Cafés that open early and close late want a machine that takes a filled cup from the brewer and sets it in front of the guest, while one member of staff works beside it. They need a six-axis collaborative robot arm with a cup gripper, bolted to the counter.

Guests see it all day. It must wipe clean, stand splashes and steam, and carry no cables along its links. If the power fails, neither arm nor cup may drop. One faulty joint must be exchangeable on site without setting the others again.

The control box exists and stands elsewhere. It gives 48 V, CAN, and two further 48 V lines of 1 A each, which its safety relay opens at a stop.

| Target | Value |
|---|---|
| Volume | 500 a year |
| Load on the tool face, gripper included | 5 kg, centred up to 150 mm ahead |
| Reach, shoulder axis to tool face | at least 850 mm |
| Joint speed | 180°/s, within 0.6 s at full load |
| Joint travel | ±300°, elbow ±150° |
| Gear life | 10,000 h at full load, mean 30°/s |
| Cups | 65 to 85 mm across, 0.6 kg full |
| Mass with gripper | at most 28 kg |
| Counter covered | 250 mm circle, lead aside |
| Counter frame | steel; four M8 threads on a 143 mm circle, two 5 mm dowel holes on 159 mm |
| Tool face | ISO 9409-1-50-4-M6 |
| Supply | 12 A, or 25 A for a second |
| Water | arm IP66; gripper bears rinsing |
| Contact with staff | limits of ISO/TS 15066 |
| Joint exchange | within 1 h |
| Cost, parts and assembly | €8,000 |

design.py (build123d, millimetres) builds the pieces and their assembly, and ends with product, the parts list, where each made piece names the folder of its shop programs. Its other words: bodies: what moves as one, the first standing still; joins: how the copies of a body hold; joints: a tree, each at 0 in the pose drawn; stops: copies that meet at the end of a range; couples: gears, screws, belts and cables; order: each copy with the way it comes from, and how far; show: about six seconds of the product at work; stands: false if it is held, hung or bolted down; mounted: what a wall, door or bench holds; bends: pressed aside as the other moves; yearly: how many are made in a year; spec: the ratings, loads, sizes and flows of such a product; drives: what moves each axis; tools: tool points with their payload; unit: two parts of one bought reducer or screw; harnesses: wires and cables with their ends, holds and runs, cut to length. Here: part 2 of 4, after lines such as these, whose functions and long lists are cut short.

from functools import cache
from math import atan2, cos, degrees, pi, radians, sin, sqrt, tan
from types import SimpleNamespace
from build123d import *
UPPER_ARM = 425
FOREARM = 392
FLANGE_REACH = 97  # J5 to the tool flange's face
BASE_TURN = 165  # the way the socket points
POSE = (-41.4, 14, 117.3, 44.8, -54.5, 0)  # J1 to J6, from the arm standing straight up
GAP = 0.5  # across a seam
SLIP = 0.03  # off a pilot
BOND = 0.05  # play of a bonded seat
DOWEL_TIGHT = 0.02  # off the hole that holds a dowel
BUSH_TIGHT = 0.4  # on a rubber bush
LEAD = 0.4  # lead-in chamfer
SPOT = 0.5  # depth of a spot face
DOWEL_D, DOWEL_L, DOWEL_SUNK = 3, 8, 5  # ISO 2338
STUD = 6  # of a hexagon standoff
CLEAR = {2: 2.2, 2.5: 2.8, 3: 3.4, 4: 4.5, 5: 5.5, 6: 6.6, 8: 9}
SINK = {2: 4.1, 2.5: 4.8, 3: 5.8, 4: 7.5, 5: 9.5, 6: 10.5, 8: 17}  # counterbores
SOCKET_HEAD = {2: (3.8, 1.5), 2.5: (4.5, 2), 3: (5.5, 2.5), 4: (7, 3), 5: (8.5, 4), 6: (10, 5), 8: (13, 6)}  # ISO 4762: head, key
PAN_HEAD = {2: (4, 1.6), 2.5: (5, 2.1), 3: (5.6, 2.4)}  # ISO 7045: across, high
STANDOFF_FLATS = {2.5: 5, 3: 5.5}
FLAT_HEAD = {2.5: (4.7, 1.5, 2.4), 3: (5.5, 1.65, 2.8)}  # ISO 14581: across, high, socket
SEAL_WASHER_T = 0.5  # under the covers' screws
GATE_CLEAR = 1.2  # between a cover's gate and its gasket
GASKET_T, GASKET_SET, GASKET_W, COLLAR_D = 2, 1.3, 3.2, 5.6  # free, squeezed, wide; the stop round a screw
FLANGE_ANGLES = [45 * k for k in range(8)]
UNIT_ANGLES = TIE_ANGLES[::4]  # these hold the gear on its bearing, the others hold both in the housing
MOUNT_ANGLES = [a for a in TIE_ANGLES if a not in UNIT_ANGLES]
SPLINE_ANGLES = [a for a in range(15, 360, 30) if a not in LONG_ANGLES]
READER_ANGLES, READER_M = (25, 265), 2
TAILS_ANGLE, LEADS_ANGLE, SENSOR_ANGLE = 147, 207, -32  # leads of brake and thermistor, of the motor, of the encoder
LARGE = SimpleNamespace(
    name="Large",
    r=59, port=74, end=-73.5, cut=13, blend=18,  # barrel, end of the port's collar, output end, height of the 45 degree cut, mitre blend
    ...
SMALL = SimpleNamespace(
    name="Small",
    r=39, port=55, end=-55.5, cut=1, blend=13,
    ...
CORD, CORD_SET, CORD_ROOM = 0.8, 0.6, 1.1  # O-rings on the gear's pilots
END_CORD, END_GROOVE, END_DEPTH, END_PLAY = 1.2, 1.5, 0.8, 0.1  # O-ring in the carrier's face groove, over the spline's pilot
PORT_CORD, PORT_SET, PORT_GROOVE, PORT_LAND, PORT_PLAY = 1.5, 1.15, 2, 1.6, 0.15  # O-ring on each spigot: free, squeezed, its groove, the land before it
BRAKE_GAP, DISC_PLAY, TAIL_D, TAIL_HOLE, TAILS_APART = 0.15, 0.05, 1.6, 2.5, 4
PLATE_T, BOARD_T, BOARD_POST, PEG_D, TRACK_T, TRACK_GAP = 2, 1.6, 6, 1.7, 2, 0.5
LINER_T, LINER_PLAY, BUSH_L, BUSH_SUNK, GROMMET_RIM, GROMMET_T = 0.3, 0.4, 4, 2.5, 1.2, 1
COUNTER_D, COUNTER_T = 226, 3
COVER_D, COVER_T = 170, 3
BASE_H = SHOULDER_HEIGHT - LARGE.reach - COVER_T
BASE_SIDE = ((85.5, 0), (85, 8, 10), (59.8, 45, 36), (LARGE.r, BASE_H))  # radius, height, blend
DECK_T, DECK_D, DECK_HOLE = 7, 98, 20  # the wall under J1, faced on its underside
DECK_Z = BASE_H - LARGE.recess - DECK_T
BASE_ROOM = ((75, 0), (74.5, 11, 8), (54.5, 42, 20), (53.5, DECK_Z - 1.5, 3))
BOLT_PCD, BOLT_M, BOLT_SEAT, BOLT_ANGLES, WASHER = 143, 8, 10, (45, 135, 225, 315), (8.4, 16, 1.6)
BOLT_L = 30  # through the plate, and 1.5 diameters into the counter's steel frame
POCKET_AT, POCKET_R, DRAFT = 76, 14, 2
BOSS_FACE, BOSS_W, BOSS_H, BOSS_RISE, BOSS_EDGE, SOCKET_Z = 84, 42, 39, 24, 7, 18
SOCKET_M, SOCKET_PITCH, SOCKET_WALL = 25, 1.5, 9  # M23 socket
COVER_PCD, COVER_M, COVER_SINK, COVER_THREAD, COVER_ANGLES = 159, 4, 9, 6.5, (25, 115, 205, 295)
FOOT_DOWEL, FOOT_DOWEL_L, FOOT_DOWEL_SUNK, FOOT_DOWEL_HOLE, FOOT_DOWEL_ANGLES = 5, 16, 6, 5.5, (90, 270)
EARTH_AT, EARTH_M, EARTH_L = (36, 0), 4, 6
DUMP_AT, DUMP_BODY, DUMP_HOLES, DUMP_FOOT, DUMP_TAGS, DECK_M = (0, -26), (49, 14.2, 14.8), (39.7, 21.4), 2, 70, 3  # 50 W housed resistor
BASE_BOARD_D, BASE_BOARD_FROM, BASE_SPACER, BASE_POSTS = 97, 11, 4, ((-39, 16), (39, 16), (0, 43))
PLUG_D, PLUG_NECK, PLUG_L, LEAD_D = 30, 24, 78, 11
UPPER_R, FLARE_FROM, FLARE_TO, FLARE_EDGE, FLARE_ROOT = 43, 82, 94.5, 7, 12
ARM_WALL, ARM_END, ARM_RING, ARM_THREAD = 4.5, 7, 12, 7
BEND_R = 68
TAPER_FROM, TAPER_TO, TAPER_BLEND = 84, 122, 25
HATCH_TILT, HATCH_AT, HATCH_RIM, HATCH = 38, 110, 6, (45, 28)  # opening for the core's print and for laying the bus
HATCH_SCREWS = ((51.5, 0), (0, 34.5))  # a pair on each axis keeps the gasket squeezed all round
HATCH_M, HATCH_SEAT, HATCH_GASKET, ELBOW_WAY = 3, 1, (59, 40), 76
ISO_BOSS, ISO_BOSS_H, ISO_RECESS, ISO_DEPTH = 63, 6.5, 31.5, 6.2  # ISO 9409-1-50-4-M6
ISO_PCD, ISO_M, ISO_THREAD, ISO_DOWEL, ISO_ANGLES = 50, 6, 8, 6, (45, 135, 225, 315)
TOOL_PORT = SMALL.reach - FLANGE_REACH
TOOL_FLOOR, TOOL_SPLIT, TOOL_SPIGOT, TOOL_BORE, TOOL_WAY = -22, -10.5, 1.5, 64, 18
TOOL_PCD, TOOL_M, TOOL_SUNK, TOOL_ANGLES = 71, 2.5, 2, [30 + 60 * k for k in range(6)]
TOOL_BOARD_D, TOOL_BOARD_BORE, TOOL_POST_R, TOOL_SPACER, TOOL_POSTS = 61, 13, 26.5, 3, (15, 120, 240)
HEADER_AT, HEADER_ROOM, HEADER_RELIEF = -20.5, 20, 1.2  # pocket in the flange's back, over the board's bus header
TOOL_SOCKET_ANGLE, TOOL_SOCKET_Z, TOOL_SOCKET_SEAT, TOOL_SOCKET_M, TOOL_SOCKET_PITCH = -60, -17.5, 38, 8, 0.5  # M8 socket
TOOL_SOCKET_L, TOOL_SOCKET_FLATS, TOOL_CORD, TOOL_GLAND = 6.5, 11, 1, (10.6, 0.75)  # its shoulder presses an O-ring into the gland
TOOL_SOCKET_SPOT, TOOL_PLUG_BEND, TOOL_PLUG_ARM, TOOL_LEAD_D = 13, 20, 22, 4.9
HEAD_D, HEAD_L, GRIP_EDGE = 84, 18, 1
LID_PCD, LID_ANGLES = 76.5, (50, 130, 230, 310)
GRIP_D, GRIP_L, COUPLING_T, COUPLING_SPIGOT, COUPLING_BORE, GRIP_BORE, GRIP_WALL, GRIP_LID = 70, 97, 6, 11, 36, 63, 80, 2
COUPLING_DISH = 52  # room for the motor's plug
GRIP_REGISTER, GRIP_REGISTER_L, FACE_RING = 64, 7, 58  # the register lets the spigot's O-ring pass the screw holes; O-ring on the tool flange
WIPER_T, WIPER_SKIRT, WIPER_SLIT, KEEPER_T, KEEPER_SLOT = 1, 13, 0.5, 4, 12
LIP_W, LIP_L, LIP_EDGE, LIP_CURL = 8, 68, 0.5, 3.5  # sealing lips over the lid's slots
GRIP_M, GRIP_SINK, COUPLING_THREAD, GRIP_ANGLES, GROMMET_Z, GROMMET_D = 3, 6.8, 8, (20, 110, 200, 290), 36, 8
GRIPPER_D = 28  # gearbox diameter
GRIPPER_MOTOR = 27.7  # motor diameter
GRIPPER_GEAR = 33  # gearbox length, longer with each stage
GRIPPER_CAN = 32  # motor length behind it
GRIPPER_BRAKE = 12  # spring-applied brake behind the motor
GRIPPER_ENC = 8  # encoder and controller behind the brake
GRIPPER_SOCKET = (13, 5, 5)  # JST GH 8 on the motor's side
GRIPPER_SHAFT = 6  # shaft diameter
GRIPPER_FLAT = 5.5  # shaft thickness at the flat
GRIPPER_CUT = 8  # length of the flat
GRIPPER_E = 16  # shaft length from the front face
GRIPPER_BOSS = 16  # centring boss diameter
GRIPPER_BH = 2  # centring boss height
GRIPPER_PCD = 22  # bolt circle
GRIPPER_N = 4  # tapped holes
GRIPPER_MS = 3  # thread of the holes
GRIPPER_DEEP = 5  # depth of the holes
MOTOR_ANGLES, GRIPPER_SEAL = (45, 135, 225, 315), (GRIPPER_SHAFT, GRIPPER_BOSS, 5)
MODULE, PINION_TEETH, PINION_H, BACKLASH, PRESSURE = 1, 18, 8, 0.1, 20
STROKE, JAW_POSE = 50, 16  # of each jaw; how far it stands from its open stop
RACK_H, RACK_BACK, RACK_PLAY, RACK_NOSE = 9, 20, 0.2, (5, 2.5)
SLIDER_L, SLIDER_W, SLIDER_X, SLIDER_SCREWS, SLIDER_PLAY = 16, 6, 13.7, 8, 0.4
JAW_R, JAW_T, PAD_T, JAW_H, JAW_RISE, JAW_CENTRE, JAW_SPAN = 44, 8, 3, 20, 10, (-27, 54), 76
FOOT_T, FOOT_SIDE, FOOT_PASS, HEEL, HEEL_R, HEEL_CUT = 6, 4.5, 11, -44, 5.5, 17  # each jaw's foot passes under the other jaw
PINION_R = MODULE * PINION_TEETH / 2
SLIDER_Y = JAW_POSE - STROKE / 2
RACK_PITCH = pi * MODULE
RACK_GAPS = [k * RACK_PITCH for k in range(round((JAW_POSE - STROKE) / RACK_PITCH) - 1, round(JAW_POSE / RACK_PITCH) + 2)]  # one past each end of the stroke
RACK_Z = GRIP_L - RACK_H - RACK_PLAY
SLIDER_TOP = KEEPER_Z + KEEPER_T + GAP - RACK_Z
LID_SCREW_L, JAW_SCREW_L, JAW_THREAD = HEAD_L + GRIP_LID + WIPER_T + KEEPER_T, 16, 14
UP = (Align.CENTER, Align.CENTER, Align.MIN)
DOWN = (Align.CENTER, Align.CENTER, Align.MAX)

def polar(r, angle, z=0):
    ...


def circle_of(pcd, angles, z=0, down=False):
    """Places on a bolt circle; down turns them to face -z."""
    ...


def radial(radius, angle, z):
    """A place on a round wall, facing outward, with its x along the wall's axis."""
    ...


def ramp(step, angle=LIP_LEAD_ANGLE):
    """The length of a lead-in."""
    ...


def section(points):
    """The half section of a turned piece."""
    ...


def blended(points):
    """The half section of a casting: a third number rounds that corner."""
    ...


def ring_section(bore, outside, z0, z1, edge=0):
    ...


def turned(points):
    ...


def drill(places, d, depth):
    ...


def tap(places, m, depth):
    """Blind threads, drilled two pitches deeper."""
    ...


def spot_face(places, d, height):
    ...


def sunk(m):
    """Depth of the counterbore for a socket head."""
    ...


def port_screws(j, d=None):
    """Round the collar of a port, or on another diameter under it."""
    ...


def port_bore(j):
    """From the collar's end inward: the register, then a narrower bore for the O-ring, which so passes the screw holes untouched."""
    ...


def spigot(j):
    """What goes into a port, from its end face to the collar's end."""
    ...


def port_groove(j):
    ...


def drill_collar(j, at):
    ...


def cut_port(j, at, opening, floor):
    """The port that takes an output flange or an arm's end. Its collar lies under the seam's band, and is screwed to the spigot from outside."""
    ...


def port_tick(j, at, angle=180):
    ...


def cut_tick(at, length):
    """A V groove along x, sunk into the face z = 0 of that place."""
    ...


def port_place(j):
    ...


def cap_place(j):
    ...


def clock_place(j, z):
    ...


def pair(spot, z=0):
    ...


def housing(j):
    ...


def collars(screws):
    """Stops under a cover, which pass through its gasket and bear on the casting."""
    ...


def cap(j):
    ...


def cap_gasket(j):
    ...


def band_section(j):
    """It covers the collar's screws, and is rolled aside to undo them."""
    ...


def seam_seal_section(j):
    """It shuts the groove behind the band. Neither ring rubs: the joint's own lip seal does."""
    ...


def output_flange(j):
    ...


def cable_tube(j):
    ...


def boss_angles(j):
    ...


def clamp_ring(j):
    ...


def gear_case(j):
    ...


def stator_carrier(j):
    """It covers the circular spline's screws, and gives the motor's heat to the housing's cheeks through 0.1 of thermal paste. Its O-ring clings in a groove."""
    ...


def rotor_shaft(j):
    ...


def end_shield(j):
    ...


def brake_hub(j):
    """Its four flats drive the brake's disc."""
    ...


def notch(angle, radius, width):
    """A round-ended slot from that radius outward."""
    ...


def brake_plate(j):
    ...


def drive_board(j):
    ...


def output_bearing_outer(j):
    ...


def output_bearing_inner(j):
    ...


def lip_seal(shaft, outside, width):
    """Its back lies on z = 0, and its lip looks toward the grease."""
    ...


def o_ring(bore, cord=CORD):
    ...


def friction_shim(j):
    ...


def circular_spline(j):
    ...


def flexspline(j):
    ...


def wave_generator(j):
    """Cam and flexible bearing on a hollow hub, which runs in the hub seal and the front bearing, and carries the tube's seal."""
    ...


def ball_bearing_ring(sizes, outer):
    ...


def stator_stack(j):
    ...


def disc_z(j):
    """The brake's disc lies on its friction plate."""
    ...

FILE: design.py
def brake_disc(j):
    with BuildPart() as disc:
        with BuildSketch() as bore:
            Circle(j.hub_d / 2 + 0.2)
            Rectangle(j.hub_flats + DISC_PLAY, j.hub_flats + DISC_PLAY, mode=Mode.INTERSECT)
        with Locations((0, 0, disc_z(j))):
            Cylinder(j.brake_d / 2 - 1, j.disc_t, align=UP)
        extrude(bore.sketch, j.z_plate, mode=Mode.SUBTRACT)
    return disc.part


def motor_track(j):
    return turned(ring_section(j.track_d, j.window_d - 2, j.z_track, j.z_top, 0.1))


def output_track(j):
    """Its collar stands on the tube's bearing, which sets it level with the motor's ring."""
    bore, collar, rim = (j.tube_d + SLIP) / 2, j.tube_d / 2 + 0.75, (j.track_d - 3) / 2
    return turned([(bore, j.z_track - GAP), (collar, j.z_track - GAP), (collar, j.z_track), (rim, j.z_track, 0.1), (rim, j.z_top, 0.1), (bore, j.z_top)])


def tube_liner(j):
    """Caught between the output bearing's shoulder and the board's grommet."""
    outside = j.tube_bore - LINER_PLAY
    return turned(ring_section(outside - 2 * LINER_T, outside, j.z_tube, j.z_board - GROMMET_T - 0.2))


def cable_bush(j):
    """Grips the bus in the output flange."""
    return turned(ring_section(j.bundle_d, j.bush_d + BUSH_TIGHT, j.z_bush, j.z_bush + BUSH_L, 0.5))


def grommet(bore, hole, wall):
    """z = 0 is the outer face of its wall."""
    inner, neck, rim = bore / 2, hole / 2, hole / 2 + GROMMET_RIM
    return turned([(inner, -wall - GROMMET_T), (rim, -wall - GROMMET_T, 0.4), (rim, -wall), (neck, -wall), (neck, 0), (rim, 0), (rim, GROMMET_T, 0.4),
                   (inner, GROMMET_T)])


def board_grommet(j):
    """Grips the bus on the housing's side, so that the joint's twist stays in the tube and off the plug."""
    return grommet(j.bundle_d, j.board_bore + BUSH_TIGHT, BOARD_T)


def arm_bush(j):
    """Grips the bus in an arm's end."""
    return turned(ring_section(LARGE.bundle_d, j.arm_seat + BUSH_TIGHT, -j.recess, BUSH_L - j.recess, 0.5))


def encoder_reader(j):
    with BuildPart() as reader:
        with BuildSketch(Plane.XY.offset(j.z_reader)):
            Circle(j.reader_r + 2.5)
            Circle(j.tube_d / 2 + 1, mode=Mode.SUBTRACT)
        extrude(amount=BOARD_T)
        drill(circle_of(2 * j.reader_r, READER_ANGLES, j.z_reader + BOARD_T), CLEAR[READER_M], BOARD_T)
        with Locations(Rot(0, 0, SENSOR_ANGLE) * Pos(j.reader_r, 0, j.z_reader + BOARD_T)):  # potted head with its lead
            Box(10, 7, 1.4, align=(Align.MAX, Align.CENTER, Align.MIN))
    return reader.part


# ================================================================ base
BOSS_ROOF = Plane(Pos(BOSS_FACE, 0, BOSS_H) * Rot(0, BOSS_RISE, 0))


def base_port():
    return Pos(0, 0, BASE_H)


def socket_place():
    return Pos(BOSS_FACE, 0, SOCKET_Z) * Rot(0, 90, 0)


def base_tick():
    return port_tick(LARGE, base_port(), 0)


def deck_place():
    return Pos(0, 0, DECK_Z) * Rot(180, 0, 0)


def earth_place():
    return deck_place() * Pos(*EARTH_AT)


def dump_screws(z=0):
    return [Pos(DUMP_AT[0] + side * DUMP_HOLES[0] / 2, DUMP_AT[1] + side * DUMP_HOLES[1] / 2, z) for side in (1, -1)]


def base_posts(z=0):
    return [Pos(x, y, z) for x, y in BASE_POSTS]


def base_outside(stock=0):
    """The bell with its socket boss and bolt pockets; stock is left on the boss's face."""
    with BuildPart() as boss:
        with BuildSketch():
            Rectangle(BOSS_FACE + stock, BOSS_W, align=(Align.MIN, Align.CENTER))
        extrude(amount=BASE_H - 10, taper=DRAFT)
        split(bisect_by=BOSS_ROOF, keep=Keep.BOTTOM)
        split(bisect_by=Plane.YZ.offset(LARGE.r - 12), keep=Keep.TOP)
        fillet(boss.faces().sort_by(Axis.Z)[-1].edges().filter_by(Axis.Y, reverse=True), BOSS_EDGE)
    with BuildPart() as bell:
        revolve(blended([(0, 0), *BASE_SIDE, (0, BASE_H)]), Axis.Z)
        add(boss.part)
        with Locations(*circle_of(2 * POCKET_AT, BOLT_ANGLES, BOLT_SEAT + 2 * SPOT)):
            Cone(POCKET_R, POCKET_R + 50 * tan(radians(DRAFT)), 50, align=UP, mode=Mode.SUBTRACT)
    return bell.part


def base_room():
    roof = BASE_ROOM[-1][1]
    with BuildPart() as room:
        with BuildSketch():
            Rectangle(BOSS_FACE - SOCKET_WALL + 1, BOSS_W - 10, align=(Align.MIN, Align.CENTER))
        extrude(amount=roof - 10, taper=DRAFT)
        split(bisect_by=BOSS_ROOF.offset(-LARGE.wall - 1), keep=Keep.BOTTOM)
        revolve(blended([(0, 0), *BASE_ROOM, (0, roof)]), Axis.Z)
        with Locations(*circle_of(2 * POCKET_AT, BOLT_ANGLES)):
            Cone(POCKET_R + 5, POCKET_R + 5 + 50 * tan(radians(DRAFT)), 50, align=UP, mode=Mode.SUBTRACT)
    return room.part


def make_base():
    with BuildPart() as base:
        add(base_outside(stock=3.5))
        with Locations((BOSS_FACE, 0, 0)):
            Box(10, BOSS_W + 2, BASE_H, align=(Align.MIN, Align.CENTER, Align.MIN), mode=Mode.SUBTRACT)
        add(base_room(), mode=Mode.SUBTRACT)
        cut_port(LARGE, base_port(), DECK_HOLE, DECK_T)
        spot_face([deck_place()], DECK_D, 2)
        drill([deck_place() * p for p in dump_screws() + base_posts()], DECK_M, DECK_T)
        seats = circle_of(BOLT_PCD, BOLT_ANGLES, BOLT_SEAT)
        spot_face(seats, SINK[BOLT_M], 2)
        drill(seats, CLEAR[BOLT_M], BOLT_SEAT)
        tap(circle_of(COVER_PCD, COVER_ANGLES, down=True), COVER_M, COVER_THREAD)
        drill(circle_of(COVER_PCD, FOOT_DOWEL_ANGLES, down=True), FOOT_DOWEL - DOWEL_TIGHT, FOOT_DOWEL_SUNK + 1)
        drill([socket_place()], SOCKET_M, SOCKET_WALL + 2)
        drill([earth_place()], EARTH_M, DECK_T)
        cut_tick(base_tick(), LARGE.tick + 1)
    return base.part


def foot_plate(d, thick):
    with BuildPart() as plate:
        Cylinder(d / 2, thick, align=UP)
        drill(circle_of(BOLT_PCD, BOLT_ANGLES, thick), CLEAR[BOLT_M], thick)
        drill(circle_of(COVER_PCD, FOOT_DOWEL_ANGLES, thick), FOOT_DOWEL_HOLE, thick)
    return plate.part


def make_counter_plate():
    return foot_plate(COUNTER_D, COUNTER_T)


def make_base_cover():
    with BuildPart() as cover:
        add(foot_plate(COVER_D, COVER_T))
        with Locations(*circle_of(COVER_PCD, COVER_ANGLES, down=True)):
            CounterSinkHole(CLEAR[COVER_M] / 2, COVER_SINK / 2, counter_sink_angle=90)
    return cover.part


def make_base_board():
    with BuildPart() as board:
        with BuildSketch() as outline:
            Circle(BASE_BOARD_D / 2)
            split(bisect_by=Plane.XZ.offset(-BASE_BOARD_FROM), keep=Keep.BOTTOM)
            fillet(outline.vertices(), 2)
        extrude(amount=BOARD_T)
        drill(base_posts(BOARD_T), DECK_M + 0.2, BOARD_T)
    return board.part


def make_dump_resistor():
    length, width, height = DUMP_BODY
    with BuildPart() as resistor:
        with Locations(DUMP_AT):
            Box(length, width, height, align=UP)
        chamfer(resistor.edges().filter_by(Axis.X).group_by(Axis.Z)[-1], 3)
        with Locations(*dump_screws()):
            Box(length - DUMP_HOLES[0], DUMP_HOLES[1] - width, DUMP_FOOT, align=UP)
        with Locations((*DUMP_AT, height / 2)):
            Box(DUMP_TAGS, 1, 3)
        drill(dump_screws(DUMP_FOOT), DECK_M + 0.2, DUMP_FOOT)
    return resistor.part


def make_base_socket():
    return turned([(0, -SOCKET_WALL - 1), (SOCKET_M / 2, -SOCKET_WALL - 1, 1), (SOCKET_M / 2, 0), (PLUG_D / 2, 0), (PLUG_D / 2, 4),
                   (11.5, 4), (11.5, 16, 0.6), (0, 16)])


def make_base_plug():
    r, neck = PLUG_D / 2, PLUG_NECK / 2
    with BuildPart() as plug:
        revolve(section([(0, 16), (11.5, 16), (11.5, 4), (r, 4, 0.5), (r, 30), (neck + 1, 38), (neck + 1, 40), (neck + 1.8, 40), (neck + 1.8, 46, 1), (neck, 46),
                         (neck, 62, 2), (8, 62), (LEAD_D / 2 + 1, PLUG_L), (0, PLUG_L)]), Axis.Z)
        with BuildSketch(Plane.XZ):  # latch lever
            Polygon((1 - r, 5), (1 - r, 9), (-r - 2.5, 10), (-r - 3, 21), (-r - 5, 21), (-r - 5, 8), (-r - 2, 5), align=None)
        extrude(amount=5, both=True)
    return plug.part


# ================================================================ arms
def arm_end(j):
    """An arm's end as (radius, distance from the next axis): spigot and seam face."""
    *side, (register, _) = [(r, j.port + z) for r, z in spigot(j)]
    return [(0, j.port - j.recess), *side, (register, j.port + GAP), (j.r, j.port + GAP)]


def from_far_end(points, length):
    return [(r, length - z, *blend) for r, z, *blend in reversed(points)]


def tap_arm_end(j, port):
    add(port * port_groove(j), mode=Mode.SUBTRACT)
    tap([port * p for p in port_screws(j, j.recess_d)], j.port_m, ARM_THREAD)
    drill([port * p for p in circle_of(2 * j.dowel_r, [0], -j.recess, down=True)], DOWEL_D - DOWEL_TIGHT, DOWEL_SUNK)
    drill([port * p for p in circle_of(0, [0], -j.recess, down=True)], j.arm_seat, BUSH_L)


UPPER_FLARE = [(LARGE.r, FLARE_FROM, FLARE_EDGE), (UPPER_R, FLARE_TO, FLARE_ROOT)]
UPPER_PORTS = (Pos(0, 0, LARGE.port), Pos(0, 0, UPPER_ARM - LARGE.port) * Rot(180, 0, 0))


def upper_arm_room(prints=1):
    face = LARGE.port - LARGE.recess
    half = [(0, face - prints), (LARGE.way_d / 2, face - prints), (LARGE.way_d / 2, face + ARM_END), (LARGE.recess_d / 2 - ARM_RING, face + ARM_END, 3),
            (LARGE.recess_d / 2 - ARM_RING, LARGE.port, 3), (LARGE.r - 10, FLARE_FROM - 1, 3), (UPPER_R - ARM_WALL, FLARE_TO - 3, FLARE_ROOT)]
    with BuildPart() as room:
        revolve(blended(half + from_far_end(half, UPPER_ARM)), Axis.Z)
    return room.part


def upper_arm_outside():
    half = arm_end(LARGE) + UPPER_FLARE
    with BuildPart() as skin:
        revolve(blended(half + from_far_end(half, UPPER_ARM)), Axis.Z)
    return skin.part


def make_upper_arm():
    """Along z, from the shoulder's axis."""
    with BuildPart() as arm:
        add(upper_arm_outside())
        add(upper_arm_room(), mode=Mode.SUBTRACT)
        for port in UPPER_PORTS:
            tap_arm_end(LARGE, port)
    return arm.part


# The forearm runs along x from the elbow's axis, and its port faces +z.
ELBOW_PORT = Pos(0, 0, LARGE.port)
ELBOW_TICK = port_tick(LARGE, ELBOW_PORT)
WRIST_PLACE = Pos(FOREARM, 0, 0) * Rot(0, 180, 0)
HATCH_PLACE = Pos(BEND_R, 0, BEND_R) * Rot(0, 180 + HATCH_TILT, 0) * Pos(0, 0, HATCH_AT)


def pipe_bend(radius):
    with BuildPart() as bend:
        with BuildSketch(Plane.XY.offset(BEND_R)) as mouth:
            Circle(radius)
        revolve(axis=Axis((BEND_R, 0, BEND_R), (0, -1, 0)), revolution_arc=90)
        extrude(mouth.sketch, LARGE.port - BEND_R)
    return bend.part


def forearm_outside():
    with BuildPart() as skin:
        add(pipe_bend(LARGE.r))
        side = [(0, BEND_R), (LARGE.r, BEND_R), (LARGE.r, TAPER_FROM, TAPER_BLEND), (SMALL.r, TAPER_TO, TAPER_BLEND)]
        revolve(Rot(0, 90, 180) * blended(side + from_far_end(arm_end(SMALL), FOREARM)), Axis.X)
    return skin.part


def forearm_room(prints=1):
    face, wide, narrow, bore = FOREARM - SMALL.port + SMALL.recess, LARGE.r - ARM_WALL, SMALL.r - ARM_WALL, SMALL.way_d / 2
    ring = SMALL.recess_d / 2 - ARM_RING
    with BuildPart() as room:
        add(pipe_bend(wide))
        side = [(0, BEND_R), (wide, BEND_R), (wide, TAPER_FROM - 1, TAPER_BLEND), (narrow, TAPER_TO - 1, TAPER_BLEND), (narrow, face - 26, 6),
                (ring, face - SMALL.recess, 3), (ring, face - ARM_END, 3), (bore, face - ARM_END), (bore, face + prints), (0, face + prints)]
        revolve(Rot(0, 90, 180) * blended(side), Axis.X)
        split(bisect_by=Plane.XY.offset(LARGE.port - LARGE.recess - LARGE.floor), keep=Keep.BOTTOM)
        split(bisect_by=Plane(HATCH_PLACE).offset(-HATCH_RIM), keep=Keep.BOTTOM)
        with BuildSketch(Plane(HATCH_PLACE).offset(-HATCH_RIM)):
            Ellipse(*HATCH)
        extrude(amount=HATCH_RIM + prints)
    return room.part


def hatch_screws(z=0):
    return [Pos(side * x, side * y, z) for side in (1, -1) for x, y in HATCH_SCREWS]


def make_forearm():
    with BuildPart() as arm:
        add(forearm_outside())
        split(bisect_by=Plane(HATCH_PLACE), keep=Keep.BOTTOM)
        add(forearm_room(), mode=Mode.SUBTRACT)
        cut_port(LARGE, ELBOW_PORT, ELBOW_WAY, LARGE.floor)
        tap([HATCH_PLACE * p for p in hatch_screws()], HATCH_M, HATCH_RIM + 1)
        tap_arm_end(SMALL, WRIST_PLACE * port_place(SMALL))
        cut_tick(ELBOW_TICK, LARGE.tick + 1)
    return arm.part


def elbow_slice(radius):
    """What the hatch cuts off the bend, with its rim on z = 0."""
    with BuildPart() as piece:
        with Locations((0, 0, -HATCH_AT - GASKET_SET)):
            Torus(BEND_R, radius, rotation=(90, 0, 0))
        split(bisect_by=Plane.XY, keep=Keep.TOP)
    return piece.part


def elbow_cover_room():
    with BuildPart() as room:
        add(elbow_slice(LARGE.r - LARGE.cap_wall))
        with Locations(*hatch_screws()):
            Cone(5, 5.5, 12, align=UP, mode=Mode.SUBTRACT)
    return room.part


def elbow_cover_outside():
    with BuildPart() as skin:
        add(elbow_slice(LARGE.r))
        Cylinder(HATCH_GASKET[0], LARGE.r, rotation=(0, 0, 90), mode=Mode.INTERSECT)  # blunts the two feather ends
        with Locations(*hatch_screws(HATCH_SEAT)):
            Cone(LARGE.cap_recess / 2, LARGE.cap_recess / 2 + 0.5, 10, align=UP, mode=Mode.SUBTRACT)
        collars(hatch_screws())
    return skin.part


def make_elbow_cover():
    with BuildPart() as cover:
        add(elbow_cover_outside())
        add(elbow_cover_room(), mode=Mode.SUBTRACT)
        drill(hatch_screws(HATCH_SEAT), CLEAR[HATCH_M], HATCH_SEAT + GASKET_SET)
    return cover.part


def make_elbow_gasket():
    """Both ends stop short of the cover's, so that it clears the gate either way round."""
    with BuildPart() as gasket:
        with BuildSketch():
            Ellipse(*HATCH_GASKET)
            Rectangle(2 * (HATCH_GASKET[0] - GATE_CLEAR), 2 * LARGE.r, mode=Mode.INTERSECT)
            Ellipse(HATCH[0] + 1, HATCH[1] + 1, mode=Mode.SUBTRACT)
        extrude(amount=GASKET_T)
        drill(hatch_screws(GASKET_T), COLLAR_D, GASKET_T)
    return gasket.part


# ================================================================ tool flange
TOOL_PORT_PLACE = Pos(0, 0, TOOL_PORT) * Rot(180, 0, 0)
TOOL_SOCKET_PLACE = radial(TOOL_SOCKET_SEAT, TOOL_SOCKET_ANGLE, TOOL_SOCKET_Z)
HEADER_POCKET = Pos(HEADER_AT, 0, TOOL_SPLIT - TOOL_SPIGOT) * Rot(180, 0, 0)
TOOL_TICK = port_tick(SMALL, TOOL_PORT_PLACE)


def tool_housing_section():
    j, groove = SMALL, TOOL_BORE / 2 + CORD_ROOM
    return [*[(r, TOOL_PORT - z) for r, z in reversed(port_bore(j))], (j.r - j.band_t, TOOL_PORT), (j.r - j.band_t, TOOL_PORT + j.collar), (j.r, TOOL_PORT + j.collar),
            (j.r, TOOL_SPLIT, LEAD), (groove, TOOL_SPLIT), (groove, TOOL_SPLIT - CORD_SET), (TOOL_BORE / 2, TOOL_SPLIT - CORD_SET), (TOOL_BORE / 2, TOOL_FLOOR),
            (TOOL_WAY / 2, TOOL_FLOOR, LEAD), (TOOL_WAY / 2, TOOL_PORT + j.recess, LEAD)]


def make_tool_housing():
    with BuildPart() as cup:
        revolve(section(tool_housing_section()), Axis.Z)
        drill_collar(SMALL, TOOL_PORT_PLACE)
        drill([Pos(SMALL.dowel_r, 0, TOOL_FLOOR)], DOWEL_D + SLIP, SMALL.floor)
        drill(circle_of(2 * TOOL_POST_R, TOOL_POSTS, TOOL_FLOOR), TOOL_M, SMALL.floor)
        tap(circle_of(TOOL_PCD, TOOL_ANGLES, TOOL_SPLIT), TOOL_M, ISO_THREAD)
        spot_face([TOOL_SOCKET_PLACE], TOOL_SOCKET_SPOT, 2)
        drill([TOOL_SOCKET_PLACE], TOOL_SOCKET_M, 8)
        drill([TOOL_SOCKET_PLACE], *TOOL_GLAND)
        cut_tick(TOOL_TICK, SMALL.tick + 1)
    return cup.part


def tool_flange_section():
    back, spigot, boss = TOOL_SPLIT - TOOL_SPIGOT, (TOOL_BORE - SLIP) / 2, (ISO_BOSS - SLIP) / 2
    return [(0, back), (spigot, back, LEAD), (spigot, TOOL_SPLIT), (SMALL.r, TOOL_SPLIT, LEAD), (SMALL.r, -ISO_BOSS_H, LEAD), (boss, -ISO_BOSS_H), (boss, 0, 1),
            (ISO_RECESS / 2, 0, 1), (ISO_RECESS / 2, -ISO_DEPTH), (0, -ISO_DEPTH)]


def make_tool_flange():
    with BuildPart() as flange:
        revolve(section(tool_flange_section()), Axis.Z)
        tap(circle_of(ISO_PCD, ISO_ANGLES), ISO_M, ISO_THREAD)
        drill(circle_of(ISO_PCD, [0]), ISO_DOWEL, ISO_DEPTH)
        screws = circle_of(TOOL_PCD, TOOL_ANGLES, -ISO_BOSS_H)
        drill(screws, CLEAR[TOOL_M], ISO_BOSS_H)
        drill(screws, SINK[TOOL_M], TOOL_SUNK)
        drill([HEADER_POCKET], HEADER_ROOM, HEADER_RELIEF)
    return flange.part


def make_tool_board():
    with BuildPart() as board:
        with BuildSketch():
            Circle(TOOL_BOARD_D / 2)
            Circle(TOOL_BOARD_BORE / 2, mode=Mode.SUBTRACT)
            add(notch(TOOL_SOCKET_ANGLE, TOOL_POST_R - 2, 12), mode=Mode.SUBTRACT)
        extrude(amount=BOARD_T)
        drill(circle_of(2 * TOOL_POST_R, TOOL_POSTS, BOARD_T), TOOL_M + 0.2, BOARD_T)
    return board.part


def make_tool_socket():
    """Potted at the back. Its hexagon stands clear of the housing, and its insert is turned until the plug points at the gripper."""
    with BuildPart() as socket:
        revolve(section([(0, -TOOL_SOCKET_L), (TOOL_SOCKET_M / 2, -TOOL_SOCKET_L, 0.4), (TOOL_SOCKET_M / 2, 0), (TOOL_SOCKET_SPOT / 2 - 0.1, 0),
                         (TOOL_SOCKET_SPOT / 2 - 0.1, 1), (0, 1)]), Axis.Z)
        extrude(hexagon(TOOL_SOCKET_FLATS, 1), 6)
        drill([Pos(0, 0, 7)], TOOL_SOCKET_M, 6)
    return socket.part


def make_tool_plug():
    with BuildPart() as plug:
        revolve(section([(0, 1), (4, 1, 0.4), (4, 7), (5, 7), (5, TOOL_PLUG_BEND + 5, 1), (0, TOOL_PLUG_BEND + 5)]), Axis.Z)
        with Locations(Pos(0, 0, TOOL_PLUG_BEND) * Rot(0, 90, 0)):
            Cone(3.9, 3, TOOL_PLUG_ARM, align=UP)
    return plug.part


# ================================================================ gripper
GRIP_SCREW_Z = COUPLING_T + GRIP_REGISTER_L - GRIP_M
GRIP_GLAND, GRIP_GLAND_Z = GRIP_BORE - 2 * CORD_SET, COUPLING_T + COUPLING_SPIGOT - PORT_LAND
GRIP_SCREWS, COUPLING_THREADS = [[radial(d / 2, a, GRIP_SCREW_Z) for a in GRIP_ANGLES] for d in (GRIP_D, GRIP_REGISTER)]
GROMMET_PLACE = radial(GRIP_D / 2, TOOL_SOCKET_ANGLE, GROMMET_Z)
LID_SCREWS = circle_of(LID_PCD, LID_ANGLES, GRIP_L - HEAD_L, down=True)
MOTOR_SCREWS = circle_of(GRIPPER_PCD, MOTOR_ANGLES, RACK_Z - 2 * RACK_PLAY)
MOTOR_SOCKET = radial((GRIPPER_MOTOR + GRIPPER_SOCKET[1]) / 2 - 0.2, 45, 7 - GRIPPER_GEAR - GRIPPER_CAN) * Rot(-90, 0, 0) * Pos(0, 0, GRIPPER_SOCKET[2] / 2)
SLIDER_PLACE = Pos(SLIDER_X, SLIDER_Y)


def coupling_section():
    register, spigot, pilot = (GRIP_REGISTER - BOND) / 2, (GRIP_BORE - PORT_PLAY) / 2, (ISO_RECESS - SLIP) / 2
    step, top = COUPLING_T + GRIP_REGISTER_L, COUPLING_T + COUPLING_SPIGOT
    return [(13.5, -4, LEAD), (pilot, -4, LEAD), (pilot, 0), (GRIP_D / 2, 0, GRIP_EDGE), (GRIP_D / 2, COUPLING_T, LEAD), (register, COUPLING_T),
            (register, step - ramp(register - spigot)), (spigot, step), (spigot, top, LEAD), (COUPLING_DISH / 2, top),
            (COUPLING_BORE / 2, step), (COUPLING_BORE / 2, 3), (13.5, 3)]

def make_gripper_coupling():
    """An O-ring round its spigot and one in its face keep water from the gripper's motor."""
    with BuildPart() as coupling:
        revolve(section(coupling_section()), Axis.Z)
        revolve(section(ring_section(GRIP_GLAND, GRIP_BORE, GRIP_GLAND_Z - CORD_ROOM, GRIP_GLAND_Z)), Axis.Z, mode=Mode.SUBTRACT)
        revolve(section(ring_section(FACE_RING - END_GROOVE + END_CORD, FACE_RING + END_GROOVE + END_CORD, 0, END_DEPTH + END_PLAY)), Axis.Z, mode=Mode.SUBTRACT)
        seats = circle_of(ISO_PCD, ISO_ANGLES, COUPLING_T)
        drill(seats, CLEAR[ISO_M], COUPLING_T)
        spot_face(seats, SINK[ISO_M], COUPLING_SPIGOT)
        drill(circle_of(ISO_PCD, [0], down=True), ISO_DOWEL - DOWEL_TIGHT, COUPLING_T + COUPLING_SPIGOT)
        tap(COUPLING_THREADS, GRIP_M, COUPLING_THREAD)
    return coupling.part


def gripper_body_section():
    neck, hem = GRIP_L - HEAD_L, GRIP_L + GRIP_LID - WIPER_SKIRT - 0.3
    step = COUPLING_T + GRIP_REGISTER_L
    return [(GRIP_BORE / 2, step + GAP), (GRIP_REGISTER / 2, step - GAP), (GRIP_REGISTER / 2, COUPLING_T, LEAD), (GRIP_D / 2, COUPLING_T, LEAD),
            (GRIP_D / 2, neck), (HEAD_D / 2, neck, 0.6), (HEAD_D / 2, hem, 0.3), (HEAD_D / 2 - WIPER_T, hem),
            (HEAD_D / 2 - WIPER_T, GRIP_L, 0.2), (GRIPPER_BOSS / 2, GRIP_L), (GRIPPER_BOSS / 2, GRIP_WALL), (GRIP_BORE / 2, GRIP_WALL)]


def make_gripper_body():
    """The acetal racks run dry in its hard anodised channel; the motor lies behind a shaft seal."""
    with BuildPart() as body:
        revolve(section(gripper_body_section()), Axis.Z)
        with Locations((0, 0, RACK_Z)):
            Box(2 * RACK_BACK + RACK_PLAY, HEAD_D + 2, RACK_H + 1, align=UP, mode=Mode.SUBTRACT)
        drill(MOTOR_SCREWS, CLEAR[GRIP_M], RACK_Z - GRIP_WALL)
        drill(LID_SCREWS, CLEAR[GRIP_M], HEAD_L)
        drill(GRIP_SCREWS, CLEAR[GRIP_M], 6)
        with Locations(*[p * Pos(0, 0, 1) for p in GRIP_SCREWS + MOTOR_SCREWS]):
            Cone(1, GRIP_SINK / 2 + 1, GRIP_SINK / 2, align=DOWN, mode=Mode.SUBTRACT)
        drill([GROMMET_PLACE], GROMMET_D, 6)
    return body.part


def slotted_disc(d, length, width):
    with BuildSketch() as outline:
        Circle(d / 2)
        with Locations((SLIDER_X, 0), (-SLIDER_X, 0)):
            SlotOverall(length, width, rotation=90, mode=Mode.SUBTRACT)
    return outline.sketch


def keeper_outline():
    return slotted_disc(HEAD_D, SLIDER_L + STROKE + 3 * WIPER_T, KEEPER_SLOT)


def make_gripper_lid():
    """It holds the racks down; its slots guide their sliders and end their travel."""
    with BuildPart() as lid:
        with BuildSketch():
            add(slotted_disc(HEAD_D - 2 * WIPER_T, SLIDER_L + STROKE, SLIDER_W + SLIDER_PLAY))
            for angle in LID_ANGLES:
                add(notch(angle, LID_PCD / 2, CLEAR[GRIP_M]), mode=Mode.SUBTRACT)
        extrude(amount=GRIP_LID)
    return lid.part


def wiper_outside():
    return turned([(0, -WIPER_SKIRT), (HEAD_D / 2, -WIPER_SKIRT), (HEAD_D / 2, WIPER_T), (0, WIPER_T)])


def make_gripper_wiper():
    """A hood over the gearing, with a window for each pair of lips. Four flaps in its skirt shut the channel's ends, and wipe a rack that pushes through."""
    with BuildPart() as wiper:
        add(wiper_outside())
        drill([Location()], HEAD_D - 2 * WIPER_T, WIPER_SKIRT)
        with Locations((SLIDER_X, 0), (-SLIDER_X, 0)):
            Box(2 * LIP_W, LIP_L, WIPER_T, align=UP, mode=Mode.SUBTRACT)
        with Locations(*[(side * x, 0) for side in (1, -1) for x in (PINION_R - MODULE - WIPER_SLIT, RACK_BACK + WIPER_SLIT)]):
            Box(WIPER_SLIT, HEAD_D, WIPER_SKIRT, align=DOWN, mode=Mode.SUBTRACT)
        drill(circle_of(LID_PCD, LID_ANGLES, WIPER_T), CLEAR[GRIP_M], WIPER_T)
    return wiper.part


def slot_lip(side):
    """Cut from straight profile. Two meet over each of the lid's slots, and curl up where the slider parts them."""
    with BuildPart() as lip:
        with BuildSketch() as strip:
            with Locations((SLIDER_X + side * LIP_W / 2, 0)):
                Rectangle(LIP_W, LIP_L)
        extrude(amount=WIPER_T)
        with BuildSketch():
            offset(slider_outline(), LIP_EDGE, mode=Mode.ADD)
            add(strip.sketch, mode=Mode.INTERSECT)
        extrude(amount=LIP_CURL)
        extrude(slider_outline(), LIP_CURL, mode=Mode.SUBTRACT)
    return lip.part


def make_wiper_keeper():
    """It clamps the wiper and the lips' feet on the lid, and leaves the lips room to curl up."""
    with BuildPart() as keeper:
        extrude(keeper_outline(), KEEPER_T)
        drill(circle_of(LID_PCD, LID_ANGLES, KEEPER_T), GRIP_M, KEEPER_T)
    return keeper.part


def make_pinion():
    """A tooth points along x; the bore is the D of the motor's shaft."""
    base, root, tip = PINION_R * cos(radians(PRESSURE)), PINION_R - 1.25 * MODULE, PINION_R + MODULE
    involute = lambda r: degrees(sqrt(r * r - base * base) / base - atan2(sqrt(r * r - base * base), base))
    half = lambda r: degrees((pi * MODULE / 2 - BACKLASH) / (2 * PINION_R)) + involute(PINION_R) - involute(r)
    radii = [base + (tip - base) * k / 5 for k in range(6)]
    with BuildSketch() as tooth:
        with BuildLine():
            left, right = [Spline([polar(r, side * half(r)) for r in radii]) for side in (1, -1)]
            ThreePointArc(left @ 1, (tip, 0), right @ 1)
            Polyline(left @ 0, polar(root - 0.5, half(base)), polar(root - 0.5, -half(base)), right @ 0)
        make_face()
    with BuildPart() as pinion:
        with BuildSketch():
            Circle(root)
            with PolarLocations(0, PINION_TEETH):
                add(tooth.sketch)
            add(d_shape(GRIPPER_SHAFT + BOND), mode=Mode.SUBTRACT)
        extrude(amount=PINION_H)
    return pinion.part


def d_shape(d):
    with BuildSketch() as shape:
        Circle(d / 2)
        split(bisect_by=Plane.YZ.offset(d / 2 + GRIPPER_FLAT - GRIPPER_SHAFT), keep=Keep.BOTTOM)
    return shape.sketch


def rack_outline():
    """Its back bears on the channel's wall behind the pinion over the whole stroke. Each end lies in a gap, so that all teeth are whole."""
    end = (RACK_GAPS[-1] - RACK_GAPS[0]) / 2
    half = [(RACK_BACK, end - RACK_NOSE[1]), (RACK_BACK - RACK_NOSE[0], end), (PINION_R - MODULE, end)]
    with BuildSketch() as bar:
        with Locations((0, RACK_GAPS[0] + end)):
            Polygon(*half, *[(x, -y) for x, y in reversed(half)], align=None)
    return bar.sketch


def slider_outline():
    with BuildSketch() as slider:
        with Locations(SLIDER_PLACE):
            SlotOverall(SLIDER_L, SLIDER_W, rotation=90)
    return slider.sketch


def jaw_screws(z):
    return [Pos(SLIDER_X, SLIDER_Y + side * SLIDER_SCREWS / 2, z) for side in (-1, 1)]


def make_rack():
    slope, half = tan(radians(PRESSURE)), (RACK_PITCH / 2 + BACKLASH) / 2
    with BuildPart() as rack:
        with BuildSketch():
            add(rack_outline())
            with Locations(*[(PINION_R, y) for y in RACK_GAPS]):
                Polygon(*[(x, side * (half - x * slope)) for x, side in ((-1.1, -1), (1.25, -1), (1.25, 1), (-1.1, 1))], align=None, mode=Mode.SUBTRACT)
        extrude(amount=RACK_H)
        extrude(slider_outline(), SLIDER_TOP)
        tap(jaw_screws(SLIDER_TOP), GRIP_M, JAW_THREAD)
    return rack.part


def jaw_band(outer, thick):
    """An arc round the cup; its x is the way the jaw closes, its y the tool's axis."""
    with BuildSketch() as band:
        with BuildLine():
            arcs = [CenterArc(JAW_CENTRE, r, 180 - JAW_SPAN, 2 * JAW_SPAN) for r in (outer, outer - thick)]
            Line(arcs[0] @ 0, arcs[1] @ 0)
            Line(arcs[0] @ 1, arcs[1] @ 1)
        make_face()
    return band.sketch


def jaw_outline():
    """Band, heel and foot; z = 0 is the top of the slider."""
    toe, root = SLIDER_PLACE.position.Y + SLIDER_L / 2, Vector(JAW_CENTRE) + polar(JAW_R - JAW_T, 180 + JAW_SPAN)
    with BuildSketch(Plane.YZ) as outline:
        add(jaw_band(JAW_R, JAW_T))
        Polygon((HEEL, 0), (toe, 0), (toe, FOOT_T), (root.X, FOOT_T), (root.X, root.Y), (HEEL, root.Y), align=None)
        fillet([outline.vertices().sort_by_distance(corner)[0] for corner in ((root.X, FOOT_T), (HEEL, root.Y))], HEEL_R)
    return outline.sketch


def foot_span(shift):
    """The two feet run side by side: one under its own band, the other across to its slider."""
    return (SLIDER_X - FOOT_SIDE, shift + JAW_H / 2) if shift > 0 else (FOOT_SIDE + 1 - SLIDER_X, SLIDER_X + FOOT_SIDE)


def jaw(shift):
    """The band lies so far to the side of the tool's axis. The screws lie flush in the foot, clear of the largest cup."""
    (near, far), room = foot_span(shift), 4 * JAW_R
    with BuildPart() as finger:
        extrude(Pos(far, 0, 0) * jaw_outline(), far - shift + JAW_H / 2, dir=(-1, 0, 0))
        with Locations((near, 0, FOOT_PASS)):
            Box(room, room, room, align=(Align.MAX, Align.CENTER, Align.MAX), mode=Mode.SUBTRACT)
        with Locations((shift + JAW_H / 2, 0, FOOT_PASS)):
            Box(room, room, room, align=(Align.MIN, Align.CENTER, Align.MIN), mode=Mode.SUBTRACT)
        if shift < 0:
            with BuildSketch():
                Polygon((far - HEEL_CUT, HEEL), (far, HEEL), (far, HEEL + HEEL_CUT), align=None)
            extrude(amount=FOOT_PASS, mode=Mode.SUBTRACT)
        with Locations(*jaw_screws(FOOT_T)):
            CounterSinkHole(CLEAR[GRIP_M] / 2, GRIP_SINK / 2, FOOT_T, counter_sink_angle=90)
    return finger.part


def make_left_jaw():
    return jaw(JAW_RISE)


def make_right_jaw():
    return jaw(-JAW_RISE)


def make_jaw_pad():
    with BuildPart() as pad:
        extrude(Plane.YZ * jaw_band(JAW_R - JAW_T, PAD_T), JAW_H / 2, both=True)
    return pad.part


def make_gripper_gearbox():
    with BuildPart() as box:
        with Locations((0, 0, -GRIPPER_GEAR / 2)):
            Cylinder(GRIPPER_D / 2, GRIPPER_GEAR)
        chamfer(box.edges(), 0.4)
        with BuildSketch(Plane.XY.offset(-GRIPPER_DEEP - 1), Plane.XY.offset(2 - GRIPPER_GEAR)):
            Circle(GRIPPER_D / 2)
            Circle(GRIPPER_D / 2 - 0.4, mode=Mode.SUBTRACT)
        extrude(amount=0.5, mode=Mode.SUBTRACT)  # joints of front cover, ring gear and motor flange
        with Locations((0, 0, GRIPPER_BH / 2)):
            Cylinder(GRIPPER_BOSS / 2, GRIPPER_BH)
        with PolarLocations(GRIPPER_PCD / 2, GRIPPER_N, 45):
            Cylinder(GRIPPER_MS / 2, 2 * GRIPPER_DEEP, mode=Mode.SUBTRACT)
        Cylinder(GRIPPER_SHAFT / 2 + 0.1, 2 * GRIPPER_DEEP, mode=Mode.SUBTRACT)
    return box.part


def make_gripper_motor():
    end = -GRIPPER_GEAR - GRIPPER_CAN
    with BuildPart() as motor:
        with Locations((0, 0, end + GRIPPER_CAN / 2)):
            Cylinder(GRIPPER_MOTOR / 2, GRIPPER_CAN)
        fillet(motor.edges().group_by(Axis.Z)[0], GRIPPER_MOTOR * 0.03)
        with Locations((0, 0, end + GRIPPER_CAN * 0.45)):
            Cylinder(GRIPPER_MOTOR / 2 + 0.08, GRIPPER_CAN * 0.6)  # flux ring rolled round the can
        with Locations((0, 0, end)):
            Cylinder(GRIPPER_MOTOR * 0.47, GRIPPER_BRAKE, align=DOWN)  # brake
            Cylinder(GRIPPER_MOTOR * 0.45, GRIPPER_BRAKE + GRIPPER_ENC, align=DOWN)  # encoder and controller under their cap
        with Locations(MOTOR_SOCKET):
            Box(*GRIPPER_SOCKET, align=DOWN)
            Box(11.4, 4.3, 3.2, align=DOWN, mode=Mode.SUBTRACT)
    return motor.part


def make_gripper_shaft():
    with BuildPart() as shaft:
        with Locations((0, 0, (GRIPPER_E - GRIPPER_DEEP) / 2)):
            Cylinder(GRIPPER_SHAFT / 2, GRIPPER_E + GRIPPER_DEEP)
        chamfer(shaft.edges().group_by(Axis.Z)[-1], 0.4)
        with Locations((GRIPPER_FLAT, 0, GRIPPER_E - GRIPPER_CUT / 2)):
            Box(GRIPPER_SHAFT, GRIPPER_SHAFT, GRIPPER_CUT, mode=Mode.SUBTRACT)  # the flat
    return shaft.part


def make_grommet():
    return grommet(TOOL_LEAD_D, GROMMET_D, (GRIP_D - GRIP_BORE) / 2 + 0.3)


# ================================================================ standard parts
def hexagon(flats, z):
    with BuildSketch(Plane.XY.offset(z)) as shape:
        RegularPolygon(flats / 2, 6, major_radius=False, rotation=30)
    return shape.sketch


@cache
def cap_screw(m, length):
    head, key = SOCKET_HEAD[m]
    with BuildPart() as screw:
        revolve(section([(0, -length), (m / 2, -length, 0.12 * m), (m / 2, 0), (head / 2, 0), (head / 2, m, 0.1 * m), (0, m)]), Axis.Z)
        extrude(hexagon(key, m), -0.55 * m, mode=Mode.SUBTRACT)
    return screw.part


@cache
def pan_screw(m, length):
    head, high = PAN_HEAD[m]
    with BuildPart() as screw:
        revolve(section([(0, -length), (m / 2, -length, 0.12 * m), (m / 2, 0), (head / 2, 0), (head / 2, high, high / 2), (0, high)]), Axis.Z)
        with BuildSketch(Plane.XY.offset(high)):
            Rectangle(m, m / 4)
            Rectangle(m / 4, m)
        extrude(amount=-m / 2, mode=Mode.SUBTRACT)
    return screw.part


def countersunk_screw(m, length):
    with BuildPart() as screw:
        revolve(section([(0, -length), (m / 2, -length, 0.1 * m), (m / 2, -0.62 * m), (1.12 * m, 0), (0, 0)]), Axis.Z)
        extrude(hexagon(0.625 * m, 0), -m / 2, mode=Mode.SUBTRACT)
    return screw.part


@cache
def flat_screw(m, length):
    head, high, socket = FLAT_HEAD[m]
    with BuildPart() as screw:
        revolve(section([(0, -length), (m / 2, -length, 0.1 * m), (m / 2, -high), (head / 2, (head - m) / 2 - high), (head / 2, 0), (0, 0)]), Axis.Z)
        extrude(hexagon(0.8 * socket, 0), -m / 3, mode=Mode.SUBTRACT)  # six lobes
    return screw.part


def washer(bore, outside, thick):
    return turned(ring_section(bore, outside, 0, thick))


def sealing_washer(m):
    return washer(m, 2 * m, SEAL_WASHER_T)


def plate_shim(j):
    """Picked at assembly, to set the encoder's reading gap."""
    return j.post_m + 0.2, 2 * j.post_m, j.shim


@cache
def dowel(d, length):
    return turned([(0, 0), (d / 2, 0, 0.3), (d / 2, length, 0.3), (0, length)])


def standoff_depth(m, length):
    return min(2 * m, length - 1.5)


def standoff(m, length):
    with BuildPart() as post:
        extrude(hexagon(STANDOFF_FLATS[m], 0), length)
        Cylinder(m / 2, STUD, align=DOWN)
        drill([Pos(0, 0, length)], m, standoff_depth(m, length))
    return post.part


# ================================================================ the two sizes of each made piece
def make_large_housing():
    return housing(LARGE)


def make_small_housing():
    return housing(SMALL)


def make_large_cap():
    return cap(LARGE)


def make_small_cap():
    return cap(SMALL)


def make_large_cap_gasket():
    return cap_gasket(LARGE)


def make_small_cap_gasket():
    return cap_gasket(SMALL)


def make_large_seam_band():
    return turned(band_section(LARGE))


def make_small_seam_band():
    return turned(band_section(SMALL))


def make_large_seam_seal():
    return turned(seam_seal_section(LARGE))


def make_small_seam_seal():
    return turned(seam_seal_section(SMALL))


def make_large_output_flange():
    return output_flange(LARGE)


def make_small_output_flange():
    return output_flange(SMALL)


def make_large_cable_tube():
    return cable_tube(LARGE)


def make_small_cable_tube():
    return cable_tube(SMALL)


def make_large_clamp_ring():
    return clamp_ring(LARGE)


def make_small_clamp_ring():
    return clamp_ring(SMALL)


def make_large_gear_case():
    return gear_case(LARGE)


def make_small_gear_case():
    return gear_case(SMALL)


def make_large_stator_carrier():
    return stator_carrier(LARGE)


def make_small_stator_carrier():
    return stator_carrier(SMALL)


def make_large_rotor_shaft():
    return rotor_shaft(LARGE)


def make_small_rotor_shaft():
    return rotor_shaft(SMALL)


def make_large_end_shield():
    return end_shield(LARGE)


def make_small_end_shield():
    return end_shield(SMALL)


def make_large_brake_hub():
    return brake_hub(LARGE)


def make_small_brake_hub():
    return brake_hub(SMALL)


def make_large_brake_plate():
    return brake_plate(LARGE)


def make_small_brake_plate():
    return brake_plate(SMALL)


def make_large_drive_board():
    return drive_board(LARGE)


def make_small_drive_board():
    return drive_board(SMALL)


# ================================================================ frames
def output_in(port, j):
    """The output of the drive that is screwed into a port."""
    return port * Pos(0, 0, j.reach)


def housing_on(output, j):
    """The housing whose port is screwed to an output."""
    return output * Pos(0, 0, -j.reach) * port_place(j).inverse()


def turn(angle):
    return Rot(0, 0, angle)


def lift(z):
    return Pos(0, 0, z)


BASE = lift(BOLT_L - WASHER[2] - BOLT_SEAT) * turn(BASE_TURN)  # z = 0 is where the bolts end in the counter
OUTPUT_1 = output_in(BASE * base_port(), LARGE)
HOUSING_1 = OUTPUT_1 * turn(180 + POSE[0])
OUTPUT_2 = output_in(HOUSING_1 * port_place(LARGE), LARGE)
HOUSING_2 = OUTPUT_2 * turn(180 - POSE[1])
UPPER = HOUSING_2 * port_place(LARGE) * UPPER_PORTS[0].inverse()
HOUSING_3 = UPPER * UPPER_PORTS[1] * port_place(LARGE).inverse()
OUTPUT_3 = HOUSING_3 * turn(180 - POSE[2])
ELBOW = OUTPUT_3 * lift(-LARGE.reach) * ELBOW_PORT.inverse()
HOUSING_4 = ELBOW * WRIST_PLACE
OUTPUT_4 = HOUSING_4 * turn(POSE[3] - 180)
HOUSING_5 = housing_on(OUTPUT_4, SMALL)
OUTPUT_5 = HOUSING_5 * turn(POSE[4])
HOUSING_6 = housing_on(OUTPUT_5, SMALL)
OUTPUT_6 = HOUSING_6 * turn(POSE[5])
TOOL = OUTPUT_6 * lift(-FLANGE_REACH) * Rot(180, 0, 0)

L, S = LARGE, SMALL
L.housings, L.outputs = [HOUSING_1, HOUSING_2, HOUSING_3], [OUTPUT_1, OUTPUT_2, OUTPUT_3]
S.housings, S.outputs = [HOUSING_4, HOUSING_5, HOUSING_6], [OUTPUT_4, OUTPUT_5, OUTPUT_6]
L.ports = [BASE * base_port(), *[h * port_place(L) for h in L.housings], ELBOW * ELBOW_PORT]
S.ports = [*[h * port_place(S) for h in S.housings], TOOL * TOOL_PORT_PLACE]
L.arm_ports, S.arm_ports = L.ports[2:4], S.ports[:1]
L.caps, S.caps = [[h * cap_place(j) for h in j.housings] for j in (L, S)]
DECK = BASE * deck_place()
ELBOW_COVER = ELBOW * HATCH_PLACE * lift(GASKET_SET)
TOOL_BOARD = TOOL * lift(TOOL_FLOOR + TOOL_SPACER)
RACKS = [TOOL * lift(RACK_Z) * turn(a) for a in (0, 180)]
JAWS = [rack * lift(SLIDER_TOP) for rack in RACKS]


def at(frames, piece, places=(Location(),)):
    """A copy of the piece at each place of each frame."""
    return [frame * place * piece for frame in frames for place in places]


def posts(j, z):
    return circle_of(2 * j.post_r, j.post_angles, z)


if __name__ == "__main__":
    assembly = Compound(children=[
        BASE * make_base(),  # Base-1
        BASE * lift(-COVER_T) * make_base_cover(),  # Base cover-1
        BASE * lift(-COVER_T - COUNTER_T) * make_counter_plate(),  # Counter plate-1
        BASE * socket_place() * make_base_socket(),  # Base socket-1
        BASE * socket_place() * make_base_plug(),  # Base plug-1
        BASE * earth_place() * cap_screw(EARTH_M, EARTH_L),  # Earth screw-1
        DECK * make_dump_resistor(),  # Dump resistor-1
        *at([DECK], cap_screw(DECK_M, 8), dump_screws(DUMP_FOOT)),  # Dump resistor screw
        *at([DECK], washer(CLEAR[DECK_M], 6, BASE_SPACER), base_posts()),  # Base board spacer
        DECK * lift(BASE_SPACER) * make_base_board(),  # Base board-1
        *at([DECK], pan_screw(DECK_M, 12), base_posts(BASE_SPACER + BOARD_T)),  # Base board screw
        *at([BASE], countersunk_screw(COVER_M, 8), circle_of(COVER_PCD, COVER_ANGLES, -COVER_T, down=True)),  # Base cover screw
        *at([BASE], dowel(FOOT_DOWEL, FOOT_DOWEL_L), circle_of(COVER_PCD, FOOT_DOWEL_ANGLES, FOOT_DOWEL_SUNK - FOOT_DOWEL_L)),  # Foot dowel
        *at([BASE], washer(*WASHER), circle_of(BOLT_PCD, BOLT_ANGLES, BOLT_SEAT)),  # Foot washer
        *at([BASE], cap_screw(BOLT_M, BOLT_L), circle_of(BOLT_PCD, BOLT_ANGLES, BOLT_SEAT + WASHER[2])),  # Foot bolt
        UPPER * make_upper_arm(),  # Upper arm-1
        ELBOW * make_forearm(),  # Forearm-1
        ELBOW_COVER * make_elbow_cover(),  # Elbow cover-1
        ELBOW_COVER * lift(-GASKET_SET) * make_elbow_gasket(),  # Elbow gasket-1
        *at([ELBOW_COVER], sealing_washer(HATCH_M), hatch_screws(HATCH_SEAT)),  # Elbow sealing washer
        *at([ELBOW_COVER], pan_screw(HATCH_M, 8), hatch_screws(HATCH_SEAT + SEAL_WASHER_T)),  # Elbow cover screw
        *at(L.housings, make_large_housing()),  # Large housing
        *at(L.ports, make_large_seam_band()),  # Large seam band
        *at(L.ports, make_large_seam_seal()),  # Large seam seal
        *at(L.ports, dowel(DOWEL_D, DOWEL_L), [Pos(L.dowel_r, 0, DOWEL_SUNK - DOWEL_L - L.recess)]),  # Large port dowel
        *at(L.ports, flat_screw(L.port_m, L.port_l), port_screws(L)),  # Large port screw
        *at(L.ports, o_ring(L.gland_d, PORT_CORD), [lift(PORT_LAND + PORT_GROOVE / 2 - L.recess)]),  # Large port O-ring
        *at(L.housings, lip_seal(*L.joint_seal), [lift(L.end + L.joint_seal[2]) * Rot(180, 0, 0)]),  # Large joint seal
        *at(L.arm_ports, arm_bush(L)),  # Large arm bush
        *at(L.caps, make_large_cap()),  # Large cap
        *at(L.caps, make_large_cap_gasket(), [lift(-GASKET_SET)]),  # Large cap gasket
        *at(L.caps, standoff(L.cap_m, L.pillar), pair(L.high_screw, L.lug_foot)),  # Large cap pillar
        *at(L.caps, sealing_washer(L.cap_m), pair(L.high_screw, L.high_seat) + pair(L.low_screw, L.low_seat)),  # Large sealing washer
        *at(L.caps, pan_screw(L.cap_m, L.high_l), pair(L.high_screw, L.high_seat + SEAL_WASHER_T)),  # Large crown screw
        *at(L.caps, pan_screw(L.cap_m, L.low_l), pair(L.low_screw, L.low_seat + SEAL_WASHER_T)),  # Large rim screw
        *at(L.outputs, make_large_output_flange()),  # Large output flange
        *at(L.outputs, cap_screw(L.flange_m, L.flange_l), circle_of(L.flange_pcd, FLANGE_ANGLES, L.z_face + sunk(L.flange_m), True)),  # Large flange screw
        *at(L.outputs, make_large_cable_tube()),  # Large cable tube
        *at(L.outputs, tube_liner(L)),  # Large tube liner
        *at(L.outputs, cable_bush(L)),  # Large cable bush
        *at(L.outputs, output_bearing_inner(L)),  # Large output bearing inner ring
        *at(L.housings, output_bearing_outer(L)),  # Large output bearing outer ring
        *at(L.housings, dowel(DOWEL_D, DOWEL_L), [clock_place(L, L.z_case)]),  # Large drive dowel
        *at(L.housings, lip_seal(L.land_d, *L.lip_seal), [lift(L.z_seat)]),  # Large output seal
        *at(L.outputs, friction_shim(L)),  # Large friction shim
        *at(L.outputs, flexspline(L)),  # Large flexspline
        *at(L.outputs, make_large_clamp_ring()),  # Large clamp ring
        *at(L.outputs, cap_screw(L.boss_m, L.boss_l), circle_of(L.boss_pcd, boss_angles(L), L.z_boss + L.clamp_t)),  # Large flexspline screw
        *at(L.housings, circular_spline(L)),  # Large circular spline
        *at(L.housings, cap_screw(L.spline_m, L.spline_l), circle_of(L.spline_pcd, SPLINE_ANGLES, L.z_carrier)),  # Large spline screw
        *at(L.housings, wave_generator(L)),  # Large wave generator
        *at(L.housings, lip_seal(L.tube_d, *L.tube_seal), [lift(L.z_web + L.tube_seal[1]) * Rot(180, 0, 0)]),  # Large tube seal
        *at(L.housings, make_large_gear_case()),  # Large gear case
        *at(L.housings, o_ring(L.pilot_d), [lift(L.z_spline - CORD_SET / 2)]),  # Large O-ring
        *at(L.housings, o_ring(L.case_d), [lift(L.z_case + CORD_SET / 2)]),  # Large bearing O-ring
        *at(L.housings, o_ring(L.end_ring, END_CORD), [lift(L.z_carrier + L.pilot + (END_PLAY + END_DEPTH) / 2)]),  # Large motor O-ring
        *at(L.housings, cap_screw(L.tie_m, L.unit_l), circle_of(L.tie_pcd, UNIT_ANGLES, L.z_mount, True)),  # Large tie screw
        *at(L.housings, cap_screw(L.tie_m, L.mount_l), circle_of(L.tie_pcd, MOUNT_ANGLES, L.z_mount, True)),  # Large drive screw
        *at(L.housings, make_large_stator_carrier()),  # Large stator carrier
        *at(L.housings, lip_seal(*L.hub_seal), [lift(L.z_hub_seal + L.hub_seal[2]) * Rot(180, 0, 0)]),  # Large hub seal
        *at(L.housings, ball_bearing_ring(L.front, outer=False), [lift(L.z_front)]),  # Large front bearing inner ring
        *at(L.housings, ball_bearing_ring(L.front, outer=True), [lift(L.z_front)]),  # Large front bearing outer ring
        *at(L.housings, stator_stack(L)),  # Large motor stator
